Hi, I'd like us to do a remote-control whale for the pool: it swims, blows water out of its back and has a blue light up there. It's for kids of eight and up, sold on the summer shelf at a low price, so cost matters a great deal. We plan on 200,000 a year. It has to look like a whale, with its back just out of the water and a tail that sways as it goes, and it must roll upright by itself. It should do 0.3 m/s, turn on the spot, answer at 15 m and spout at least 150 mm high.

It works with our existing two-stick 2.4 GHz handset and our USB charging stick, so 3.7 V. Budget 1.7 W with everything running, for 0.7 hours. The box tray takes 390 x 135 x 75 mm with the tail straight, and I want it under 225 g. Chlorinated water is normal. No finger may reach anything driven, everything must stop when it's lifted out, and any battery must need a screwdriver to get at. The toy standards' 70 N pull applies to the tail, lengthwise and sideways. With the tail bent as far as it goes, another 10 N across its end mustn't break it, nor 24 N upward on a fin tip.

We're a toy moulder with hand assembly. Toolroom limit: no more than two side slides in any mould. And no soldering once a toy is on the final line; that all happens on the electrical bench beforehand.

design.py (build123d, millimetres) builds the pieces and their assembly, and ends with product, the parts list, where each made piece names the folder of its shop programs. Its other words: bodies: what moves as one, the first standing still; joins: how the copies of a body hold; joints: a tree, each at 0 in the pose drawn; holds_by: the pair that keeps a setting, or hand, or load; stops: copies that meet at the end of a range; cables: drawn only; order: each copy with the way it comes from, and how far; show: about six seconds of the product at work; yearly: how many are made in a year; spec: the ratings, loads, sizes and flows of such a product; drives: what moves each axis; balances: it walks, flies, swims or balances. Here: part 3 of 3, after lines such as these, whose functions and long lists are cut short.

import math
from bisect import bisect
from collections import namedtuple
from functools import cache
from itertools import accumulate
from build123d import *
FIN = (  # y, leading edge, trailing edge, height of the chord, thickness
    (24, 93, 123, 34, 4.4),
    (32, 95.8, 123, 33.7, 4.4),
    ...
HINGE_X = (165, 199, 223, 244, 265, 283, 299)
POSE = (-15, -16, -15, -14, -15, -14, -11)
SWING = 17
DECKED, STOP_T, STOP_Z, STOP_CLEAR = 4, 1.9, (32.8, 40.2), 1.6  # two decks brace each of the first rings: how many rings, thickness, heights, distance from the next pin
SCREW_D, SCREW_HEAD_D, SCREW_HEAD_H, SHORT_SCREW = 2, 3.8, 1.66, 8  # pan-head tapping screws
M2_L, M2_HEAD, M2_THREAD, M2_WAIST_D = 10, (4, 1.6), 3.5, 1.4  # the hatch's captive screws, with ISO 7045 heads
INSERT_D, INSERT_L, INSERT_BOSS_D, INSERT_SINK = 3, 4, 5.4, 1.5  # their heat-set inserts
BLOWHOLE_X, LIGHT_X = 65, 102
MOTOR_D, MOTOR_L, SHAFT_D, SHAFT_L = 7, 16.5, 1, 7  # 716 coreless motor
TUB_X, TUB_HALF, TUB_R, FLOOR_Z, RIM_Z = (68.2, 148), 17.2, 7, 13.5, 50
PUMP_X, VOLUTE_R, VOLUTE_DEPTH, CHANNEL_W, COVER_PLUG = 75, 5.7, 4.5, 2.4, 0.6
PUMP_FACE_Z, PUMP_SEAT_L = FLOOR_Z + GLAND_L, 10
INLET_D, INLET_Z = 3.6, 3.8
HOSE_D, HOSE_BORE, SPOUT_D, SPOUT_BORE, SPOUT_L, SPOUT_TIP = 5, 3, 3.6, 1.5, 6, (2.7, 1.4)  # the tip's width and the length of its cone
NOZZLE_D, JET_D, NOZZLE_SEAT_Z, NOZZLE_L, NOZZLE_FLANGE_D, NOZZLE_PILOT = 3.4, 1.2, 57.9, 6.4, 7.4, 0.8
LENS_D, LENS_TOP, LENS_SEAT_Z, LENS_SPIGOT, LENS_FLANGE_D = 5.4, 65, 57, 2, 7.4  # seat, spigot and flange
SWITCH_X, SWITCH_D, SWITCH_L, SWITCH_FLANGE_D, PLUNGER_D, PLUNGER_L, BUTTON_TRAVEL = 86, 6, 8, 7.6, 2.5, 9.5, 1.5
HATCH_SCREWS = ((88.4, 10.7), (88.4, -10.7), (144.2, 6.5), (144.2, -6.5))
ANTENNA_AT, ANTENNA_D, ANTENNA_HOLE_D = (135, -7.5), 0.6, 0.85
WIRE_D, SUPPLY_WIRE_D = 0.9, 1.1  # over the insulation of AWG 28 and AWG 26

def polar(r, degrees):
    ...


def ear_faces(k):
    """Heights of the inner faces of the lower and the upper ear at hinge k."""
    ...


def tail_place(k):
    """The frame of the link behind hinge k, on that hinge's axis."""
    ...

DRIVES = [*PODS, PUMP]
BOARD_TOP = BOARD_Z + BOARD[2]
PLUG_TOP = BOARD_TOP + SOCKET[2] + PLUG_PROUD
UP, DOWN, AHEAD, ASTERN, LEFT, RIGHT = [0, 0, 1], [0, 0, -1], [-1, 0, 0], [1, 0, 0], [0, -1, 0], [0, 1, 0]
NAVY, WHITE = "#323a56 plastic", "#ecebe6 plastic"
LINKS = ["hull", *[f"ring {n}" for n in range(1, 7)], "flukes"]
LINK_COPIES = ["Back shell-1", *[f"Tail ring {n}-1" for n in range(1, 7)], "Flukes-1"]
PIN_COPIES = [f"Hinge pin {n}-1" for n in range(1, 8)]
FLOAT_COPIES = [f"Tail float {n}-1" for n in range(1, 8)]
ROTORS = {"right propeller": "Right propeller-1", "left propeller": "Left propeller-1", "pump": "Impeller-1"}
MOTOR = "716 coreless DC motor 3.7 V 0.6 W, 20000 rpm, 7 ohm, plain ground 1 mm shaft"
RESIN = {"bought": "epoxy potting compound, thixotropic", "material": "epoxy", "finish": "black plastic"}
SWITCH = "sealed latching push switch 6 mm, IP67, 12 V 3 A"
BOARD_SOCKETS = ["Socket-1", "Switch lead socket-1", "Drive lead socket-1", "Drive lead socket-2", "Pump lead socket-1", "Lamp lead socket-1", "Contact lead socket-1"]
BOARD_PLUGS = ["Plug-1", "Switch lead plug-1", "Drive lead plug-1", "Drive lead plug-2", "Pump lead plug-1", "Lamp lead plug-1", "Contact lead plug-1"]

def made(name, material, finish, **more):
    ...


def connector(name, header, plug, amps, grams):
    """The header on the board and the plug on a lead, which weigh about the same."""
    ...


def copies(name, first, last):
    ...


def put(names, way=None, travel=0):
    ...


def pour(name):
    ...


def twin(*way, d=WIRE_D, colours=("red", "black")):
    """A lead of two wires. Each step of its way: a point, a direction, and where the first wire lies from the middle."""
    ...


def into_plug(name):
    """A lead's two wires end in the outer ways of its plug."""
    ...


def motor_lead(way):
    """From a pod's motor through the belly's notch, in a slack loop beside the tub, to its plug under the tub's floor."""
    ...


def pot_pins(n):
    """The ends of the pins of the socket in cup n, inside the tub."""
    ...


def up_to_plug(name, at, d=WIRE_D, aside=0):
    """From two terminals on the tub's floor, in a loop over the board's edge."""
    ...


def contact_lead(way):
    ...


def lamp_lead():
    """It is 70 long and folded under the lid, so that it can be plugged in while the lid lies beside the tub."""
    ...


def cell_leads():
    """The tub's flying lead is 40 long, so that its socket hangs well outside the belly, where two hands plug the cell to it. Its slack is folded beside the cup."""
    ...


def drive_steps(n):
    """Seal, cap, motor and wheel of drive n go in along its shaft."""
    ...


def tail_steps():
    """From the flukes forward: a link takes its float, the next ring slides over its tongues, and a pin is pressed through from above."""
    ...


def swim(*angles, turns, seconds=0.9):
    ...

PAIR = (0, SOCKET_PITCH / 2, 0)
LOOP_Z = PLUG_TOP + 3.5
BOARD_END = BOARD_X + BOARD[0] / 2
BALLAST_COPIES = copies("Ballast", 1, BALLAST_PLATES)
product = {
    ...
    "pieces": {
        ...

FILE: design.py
        **made("Spray hose", "silicone", "white rubber", tube=HOSE_D), **made("Nozzle", "ABS", NAVY), **made("Lens", "PC", "clear"), **made("Button", "ABS", "light grey plastic"),
        **made("Receiver board", "FR4", "green"), **made("Hatch gasket", "silicone", "orange rubber"), **made("Cell pad", "foam", "black foam"),
        **made("Float", "foam", "white foam"), **made("Ballast", "stainless steel 304", "stainless steel"),
        "Motor": {"bought": MOTOR, "material": "steel", "finish": "nickel", "grams": 2.2},
        "Motor rotor": {"bought": MOTOR, "material": "stainless steel", "finish": "stainless steel", "grams": 0.7},
        "Shaft seal": {"bought": "rotary shaft lip seal 1 x 4 x 1.5, greased", "material": "rubber NBR", "finish": "black rubber", "grams": 0.02},
        "Power switch": {"bought": SWITCH, "material": "PA6", "finish": "black plastic", "grams": 0.6},
        "Switch plunger": {"bought": SWITCH, "material": "PA6", "finish": "black plastic", "grams": 0.1},
        "Blue LED": {"bought": "LED 3", "finish": "#2aa8ff plastic"},
        "Cell": {"bought": "lithium polymer pouch cell 802030, 3.7 V 400 mAh, high rate 15C (6 A), with protection board and PTC thermistor", "material": "aluminium", "finish": "aluminium", "grams": 10},
        "Socket": {"bought": "JST PH B2B-PH-K header, 2 ways, 2 A", "material": "PA6", "finish": WHITE, "grams": 0.15},
        "Plug": {"bought": "JST PH PHR-2 plug with crimped contacts, 2 A", "material": "PA6", "finish": WHITE, "grams": 0.12},
        **connector("Switch", "JST PH B3B-PH-K header, 3 ways", "JST PH PHR-3", 2, 0.18),
        **connector("Drive", "JST ZH B2B-ZR header, 2 ways", "JST ZH ZHR-2", 1, 0.06), **connector("Lamp", "JST ZH B3B-ZR header, 3 ways", "JST ZH ZHR-3", 1, 0.08),
        **connector("Pump", "Molex PicoBlade 53047-0210 header, 2 ways", "Molex PicoBlade 51021-0200", 1, 0.05),
        **connector("Contact", "Molex PicoBlade 53047-0310 header, 3 ways", "Molex PicoBlade 51021-0300", 1, 0.06),
        "Cell socket": {"bought": "Molex 51006 wire-to-wire socket, 2 ways, keyed, 2 A", "material": "PA6", "finish": WHITE, "grams": 0.2},
        "Cell plug": {"bought": "Molex 51005 wire-to-wire plug, 2 ways, keyed, 2 A", "material": "PA6", "finish": WHITE, "grams": 0.15},
        **{f"{name} potting": {**RESIN, "grams": 0.17} for name in ("Motor", "Plug", "Supply")},
        "Antenna": {"bought": f"solid tinned copper wire {ANTENNA_D} mm, cut and bent", "material": "copper", "finish": "tin", "grams": 0.08},
        "Hatch screw": {"bought": f"captive pan-head screw M{SCREW_D} x {M2_L}, waisted", "material": "stainless steel 304", "finish": "stainless steel", "grams": 0.24,
                        "threads": [{"male": True, "d": SCREW_D, "pitch": 0.4, "from": [0, 0, M2_THREAD - M2_L], "to": [0, 0, -M2_L]}]},
        "Screw keeper": {"bought": f"tapped retaining washer M{SCREW_D} for captive screws", "material": "stainless steel 304", "finish": "stainless steel", "grams": 0.06},
        "Insert": {"bought": f"INSERT M{SCREW_D}x{INSERT_L}"},
        "Short screw": {"bought": f"TAPPING {SCREW_D}x{SHORT_SCREW}", "material": "stainless steel 304", "finish": "stainless steel"},
    },
    "bodies": {
        "hull": ["Back shell-1"],
        **{LINKS[k + 1]: [LINK_COPIES[k + 1], PIN_COPIES[k], FLOAT_COPIES[k]] for k in range(len(HINGE_X))},
        **{name: [wheel, f"Motor rotor-{n}"] for n, (name, wheel) in enumerate(ROTORS.items(), 1)},
        "button": ["Switch plunger-1", "Button-1"],
    },
    "joins": [
        *[[pin, link, "press"] for pin, link in zip(PIN_COPIES, LINK_COPIES[1:])],
        *[[foam, LINK_COPIES[k + 1], "press" if k < DECKED else "glue"] for k, foam in enumerate(FLOAT_COPIES)],  # between the decks, or on a drop of cement where a link has none
        *[[wheel, f"Motor rotor-{n}", "press"] for n, wheel in enumerate(ROTORS.values(), 1)],
        *[[f"{part}-{n}", seat, how] for n, seat in enumerate(("Motor pod-1", "Motor pod-2", "Dry tub-1"), 1)
          for part, how in (("Motor", "glue"), ("Seal cap", "glue"), ("Shaft seal", "press"))],
        *[[f"{part}-{n}", f"Motor pod-{n}", how] for n in (1, 2) for part, how in (("Duct grille", "snap"), ("Motor potting", "glue"))],
        *[[name, "Dry tub-1", "glue"] for name in (*copies("Socket", 2, 4), *copies("Plug potting", 1, 2), "Supply potting-1")],
        *[[name, "Dry tub-1", "press"] for name in copies("Water contact", 1, 2)],  # then soldered, and their cups filled with epoxy, which is not drawn
        *[[name, "Dry tub-1", "press"] for name in copies("Insert", 1, len(HATCH_SCREWS))],  # knurled, and melted in with a hot tip
        *[[name, "Receiver board-1", "solder"] for name in (*BOARD_SOCKETS, "Antenna-1")],
        *[[*pair, "press"] for pair in zip([*BOARD_PLUGS, *copies("Plug", 2, 4), "Cell plug-1"], [*BOARD_SOCKETS, *copies("Socket", 2, 4), "Cell socket-1"])],
        ["Tub lid-1", "Dry tub-1", "weld"], ["Pump cover-1", "Dry tub-1", "weld"],  # ultrasonic, on the ridges of moulded_tub()
        ["Power switch-1", "Dry tub-1", "glue"], ["Button-1", "Switch plunger-1", "glue"],
        ["Lens-1", "Tub lid-1", "glue"], ["Blue LED-1", "Lens-1", "glue"], ["Nozzle-1", "Tub lid-1", "glue"],
        ["Spray hose-1", "Dry tub-1", "press"], ["Spray hose-1", "Nozzle-1", "press"],
        ["Float-1", "Back shell-1", "glue"], ["Cell socket-1", "Hatch-1", "rests"],
        *[[upper, lower, "glue"] for upper, lower in zip([*BALLAST_COPIES, "Cell pad-1"], ["Hatch-1", *BALLAST_COPIES])],
    ],
    "joints": [
        *[{"name": f"tail {k + 1}", "type": "hinge", "on": LINKS[k], "moves": LINKS[k + 1], "at": list((tail_place(k) * Pos(0, 0, sum(ear_faces(k)) / 2)).position),
           "axis": UP, "range": [-SWING - POSE[k], SWING - POSE[k]], "holds_by": "load"} for k in range(len(HINGE_X))],
        *[{"name": name, "type": "hinge", "on": "hull", "moves": name, "at": list(place.position), "axis": axis} for name, place, axis in zip(ROTORS, DRIVES, (ASTERN, ASTERN, UP))],
        {"name": "button", "type": "slide", "on": "hull", "moves": "button", "at": [SWITCH_X, 0, FLOOR_Z], "axis": UP, "range": [0, BUTTON_TRAVEL],
         "holds_by": ["Power switch-1", "Switch plunger-1"]},
    ],
    "stops": [{"joint": f"tail {k + 1}", "at": way * SWING - POSE[k], "between": LINK_COPIES[k: k + 2]} for k in range(len(HINGE_X)) for way in (1, -1)],
    # Direct drives, 0.93 mN m and 0.53 A stalled, and 0.3 mN m for good. A propeller takes 0.21 mN m and its seal 0.08, at 13,700 rpm and 0.17 A: 0.2 W of heat.
    # The pair drives the whale at 0.37 m/s. The pump, pulsed at two thirds, turns at 8,000 rpm and throws its jet about 220 high
    "drives": [{"joint": name, "by": [f"Motor-{n}", f"Motor rotor-{n}"], "rated": 0.0003, "peak": 0.00093, "speed": 80000} for n, name in enumerate(ROTORS, 1)],
    "balances": True,
    "order": [
        # Every lead comes with its plug crimped on, and none is threaded through a wall. The tub is closed before a pod is plugged to it.
        *[{"group": f"pod {n}", "steps": [put(f"Motor pod-{n}"), *drive_steps(n), pour(f"Motor potting-{n}"), put(f"Duct grille-{n}", ASTERN, 10)]} for n in (1, 2)],
        {"group": "lid", "steps": [put("Tub lid-1"), put("Lens-1", UP, 10), put("Blue LED-1", DOWN, 20)]},
        {"group": "spout", "steps": [put("Nozzle-1"), put("Spray hose-1", DOWN, 10)]},
        {"group": "tub", "steps": [
            put("Dry tub-1"), put(copies("Insert", 1, len(HATCH_SCREWS)), DOWN, 12), *drive_steps(3), put("Pump cover-1", DOWN, 15), put(copies("Water contact", 1, 2), UP, 50),
            put(["Power switch-1", "Switch plunger-1"], DOWN, 25), put("Button-1", DOWN, 10), put(copies("Socket", 2, 4), DOWN, 25), put("Plug-4", DOWN, 25), pour("Supply potting-1"),
            {"group": "board", "steps": [put("Receiver board-1"), put(BOARD_SOCKETS, UP, 10), put("Antenna-1", UP, 10)]}, put("@board", UP, 30),
            put(copies("Short screw", 17, 18), UP, 35), put(BOARD_PLUGS, UP, 25), put("@lid", UP, 15), put("@spout", UP, 50)]},
        {"group": "tail", "steps": tail_steps()},
        {"group": "hatch", "steps": [put("Hatch-1"), *[put(name, UP, 20) for name in (*BALLAST_COPIES, "Cell pad-1")],
                                     put(copies("Hatch screw", 1, len(HATCH_SCREWS)), DOWN, 20), put(copies("Screw keeper", 1, len(HATCH_SCREWS)), UP, 12)]},
        {"group": "cell lead", "steps": [put("Cell socket-1"), put("Cell plug-1", RIGHT, 8)]},
        put("Back shell-1"), put("Float-1", DOWN, 30), put("@tub", DOWN, 45), put(copies("Short screw", 1, 3), DOWN, 50),
        put(["Right fin-1", "Left fin-1"], DOWN, 30), put(copies("Short screw", 4, 7), DOWN, 30),
        *[step for n in (1, 2) for step in (put(f"@pod {n}", DOWN, 30), put(f"Short screw-{7 + n}", DOWN, 30), put(f"Plug-{1 + n}", DOWN, 25), pour(f"Plug potting-{n}"))],
        put("@tail", DOWN, 60), put("Belly shell-1", DOWN, 55), put(copies("Short screw", 12, 16), DOWN, 55),
        put(["Right cowl-1", "Left cowl-1"], DOWN, 35), put(copies("Short screw", 10, 11), DOWN, 30),
        put("Hatch gasket-1", DOWN, 25), put("Cell-1", DOWN, 25), put("@cell lead", DOWN, 30), put("@hatch", DOWN, 25),
    ],
    # Rails: cell 3.7 V (3.0 to 4.2; 6 A), through a resettable 1.1 A fuse and the power switch (J2): 0.47 A with all motors running, 1.8 A for a moment if all start on a full cell;
    # 3.0 V, 30 mA from the regulator, for radio and controller. Cell: its plug, the flying lead, the potted socket in the well, then a twin lead to J1.
    # Propeller motors: a bridge of two AO3401A and two AO3400A each (4 A), by J3 and J4 and the potted sockets in the tub's floor; a motor is let stop before it reverses.
    # Pump motor: an AO3400A with a flyback diode, by J5. Blue LED: an AO3400A and a resistor, by J6. Water contacts: a controller input, by J7; when dry, all motors stop.
    # Plugs: J1 JST PH 2, J2 PH 3, J3 and J4 JST ZH 2, J6 ZH 3, J5 PicoBlade 2, J7 PicoBlade 3. Only the two propeller leads share a plug, and they have one pin-out.
    # Jam: all motors return through a 0.22 ohm shunt, which the controller reads. A jam adds 0.24 A or more; at 0.15 A over the running current for half a second it stops them until the sticks are let go.
    "cables": [
        *cell_leads(),
        *twin((pot_pins(2), ASTERN, PAIR), ((BOARD_END, 0, pot_pins(2)[2]), ASTERN, PAIR), ((BOARD_END + 4, 0, BOARD_TOP), UP, PAIR),
              ((BOARD_END + 4, 0, PLUG_TOP), UP, PAIR), ((BOARD_END, 0, LOOP_Z), AHEAD, PAIR), into_plug("cell"), d=SUPPLY_WIRE_D),
        *up_to_plug("switch", (SWITCH_X, 0, FLOOR_Z + SWITCH_L + 2), SUPPLY_WIRE_D),
        *up_to_plug("pump", (PUMP_X, 0, PUMP_FACE_Z + MOTOR_L)),
        *motor_lead(1), *up_to_plug("right motor", pot_pins(0), aside=2),
        *motor_lead(-1), *up_to_plug("left motor", pot_pins(1), aside=-2),
        *lamp_lead(), contact_lead(1), contact_lead(-1),
    ],
    "show": [
        {"move": {"button": BUTTON_TRAVEL}, "seconds": 0.3}, {"move": {"button": 0}, "light": True, "seconds": 0.3},
        swim(12, 10, 4, -4, -10, -14, -14, turns=1), swim(14, 15, 16, 16, 16, 15, 14, turns=2), swim(-12, -10, -4, 4, 10, 14, 14, turns=3),
        swim(4, -4, -10, -14, -10, -4, 4, turns=4), swim(-4, 4, 10, 14, 10, 4, -4, turns=5), swim(*POSE, turns=6),
    ],
    "spec": {
        "size": [None, None, LENS_TOP],
        "grams": 175,
        "volts": 3.7, "watts": 1.7, "run_hours": 0.7,
        "loads": [
            # The toy standards' pull draws the tail straight and passes through every hinge; here it is put on the first ring, along its axis
            {"on": "Tail ring 1-1", "newtons": 70, "way": list(polar(1, POSE[0])), "at": list((tail_place(1) * Pos(0, 0, sum(ear_faces(1)) / 2)).position)},
            # The same pull across the hull, which curls the tail to its stops
            {"on": "Flukes-1", "newtons": 70, "way": [0, -1, 0]},
            # A push across the flukes that bends the tail on past its curl, and a knock on a fin's tip
            {"on": "Flukes-1", "newtons": 10, "way": list(polar(1, sum(POSE) - 90))},
            {"on": "Right fin-1", "newtons": 24, "way": UP, "at": [FIN[-2][2] - 4, FIN[-2][0], FIN[-2][3]]},
        ],
        "flows": [{"of": "water", "bar": 0.15, "in": [PUMP_X, 0, INLET_Z + 1], "out": [BLOWHOLE_X, 0, NOZZLE_SEAT_Z + NOZZLE_L - 0.7], "bore": 1}],
    },
}
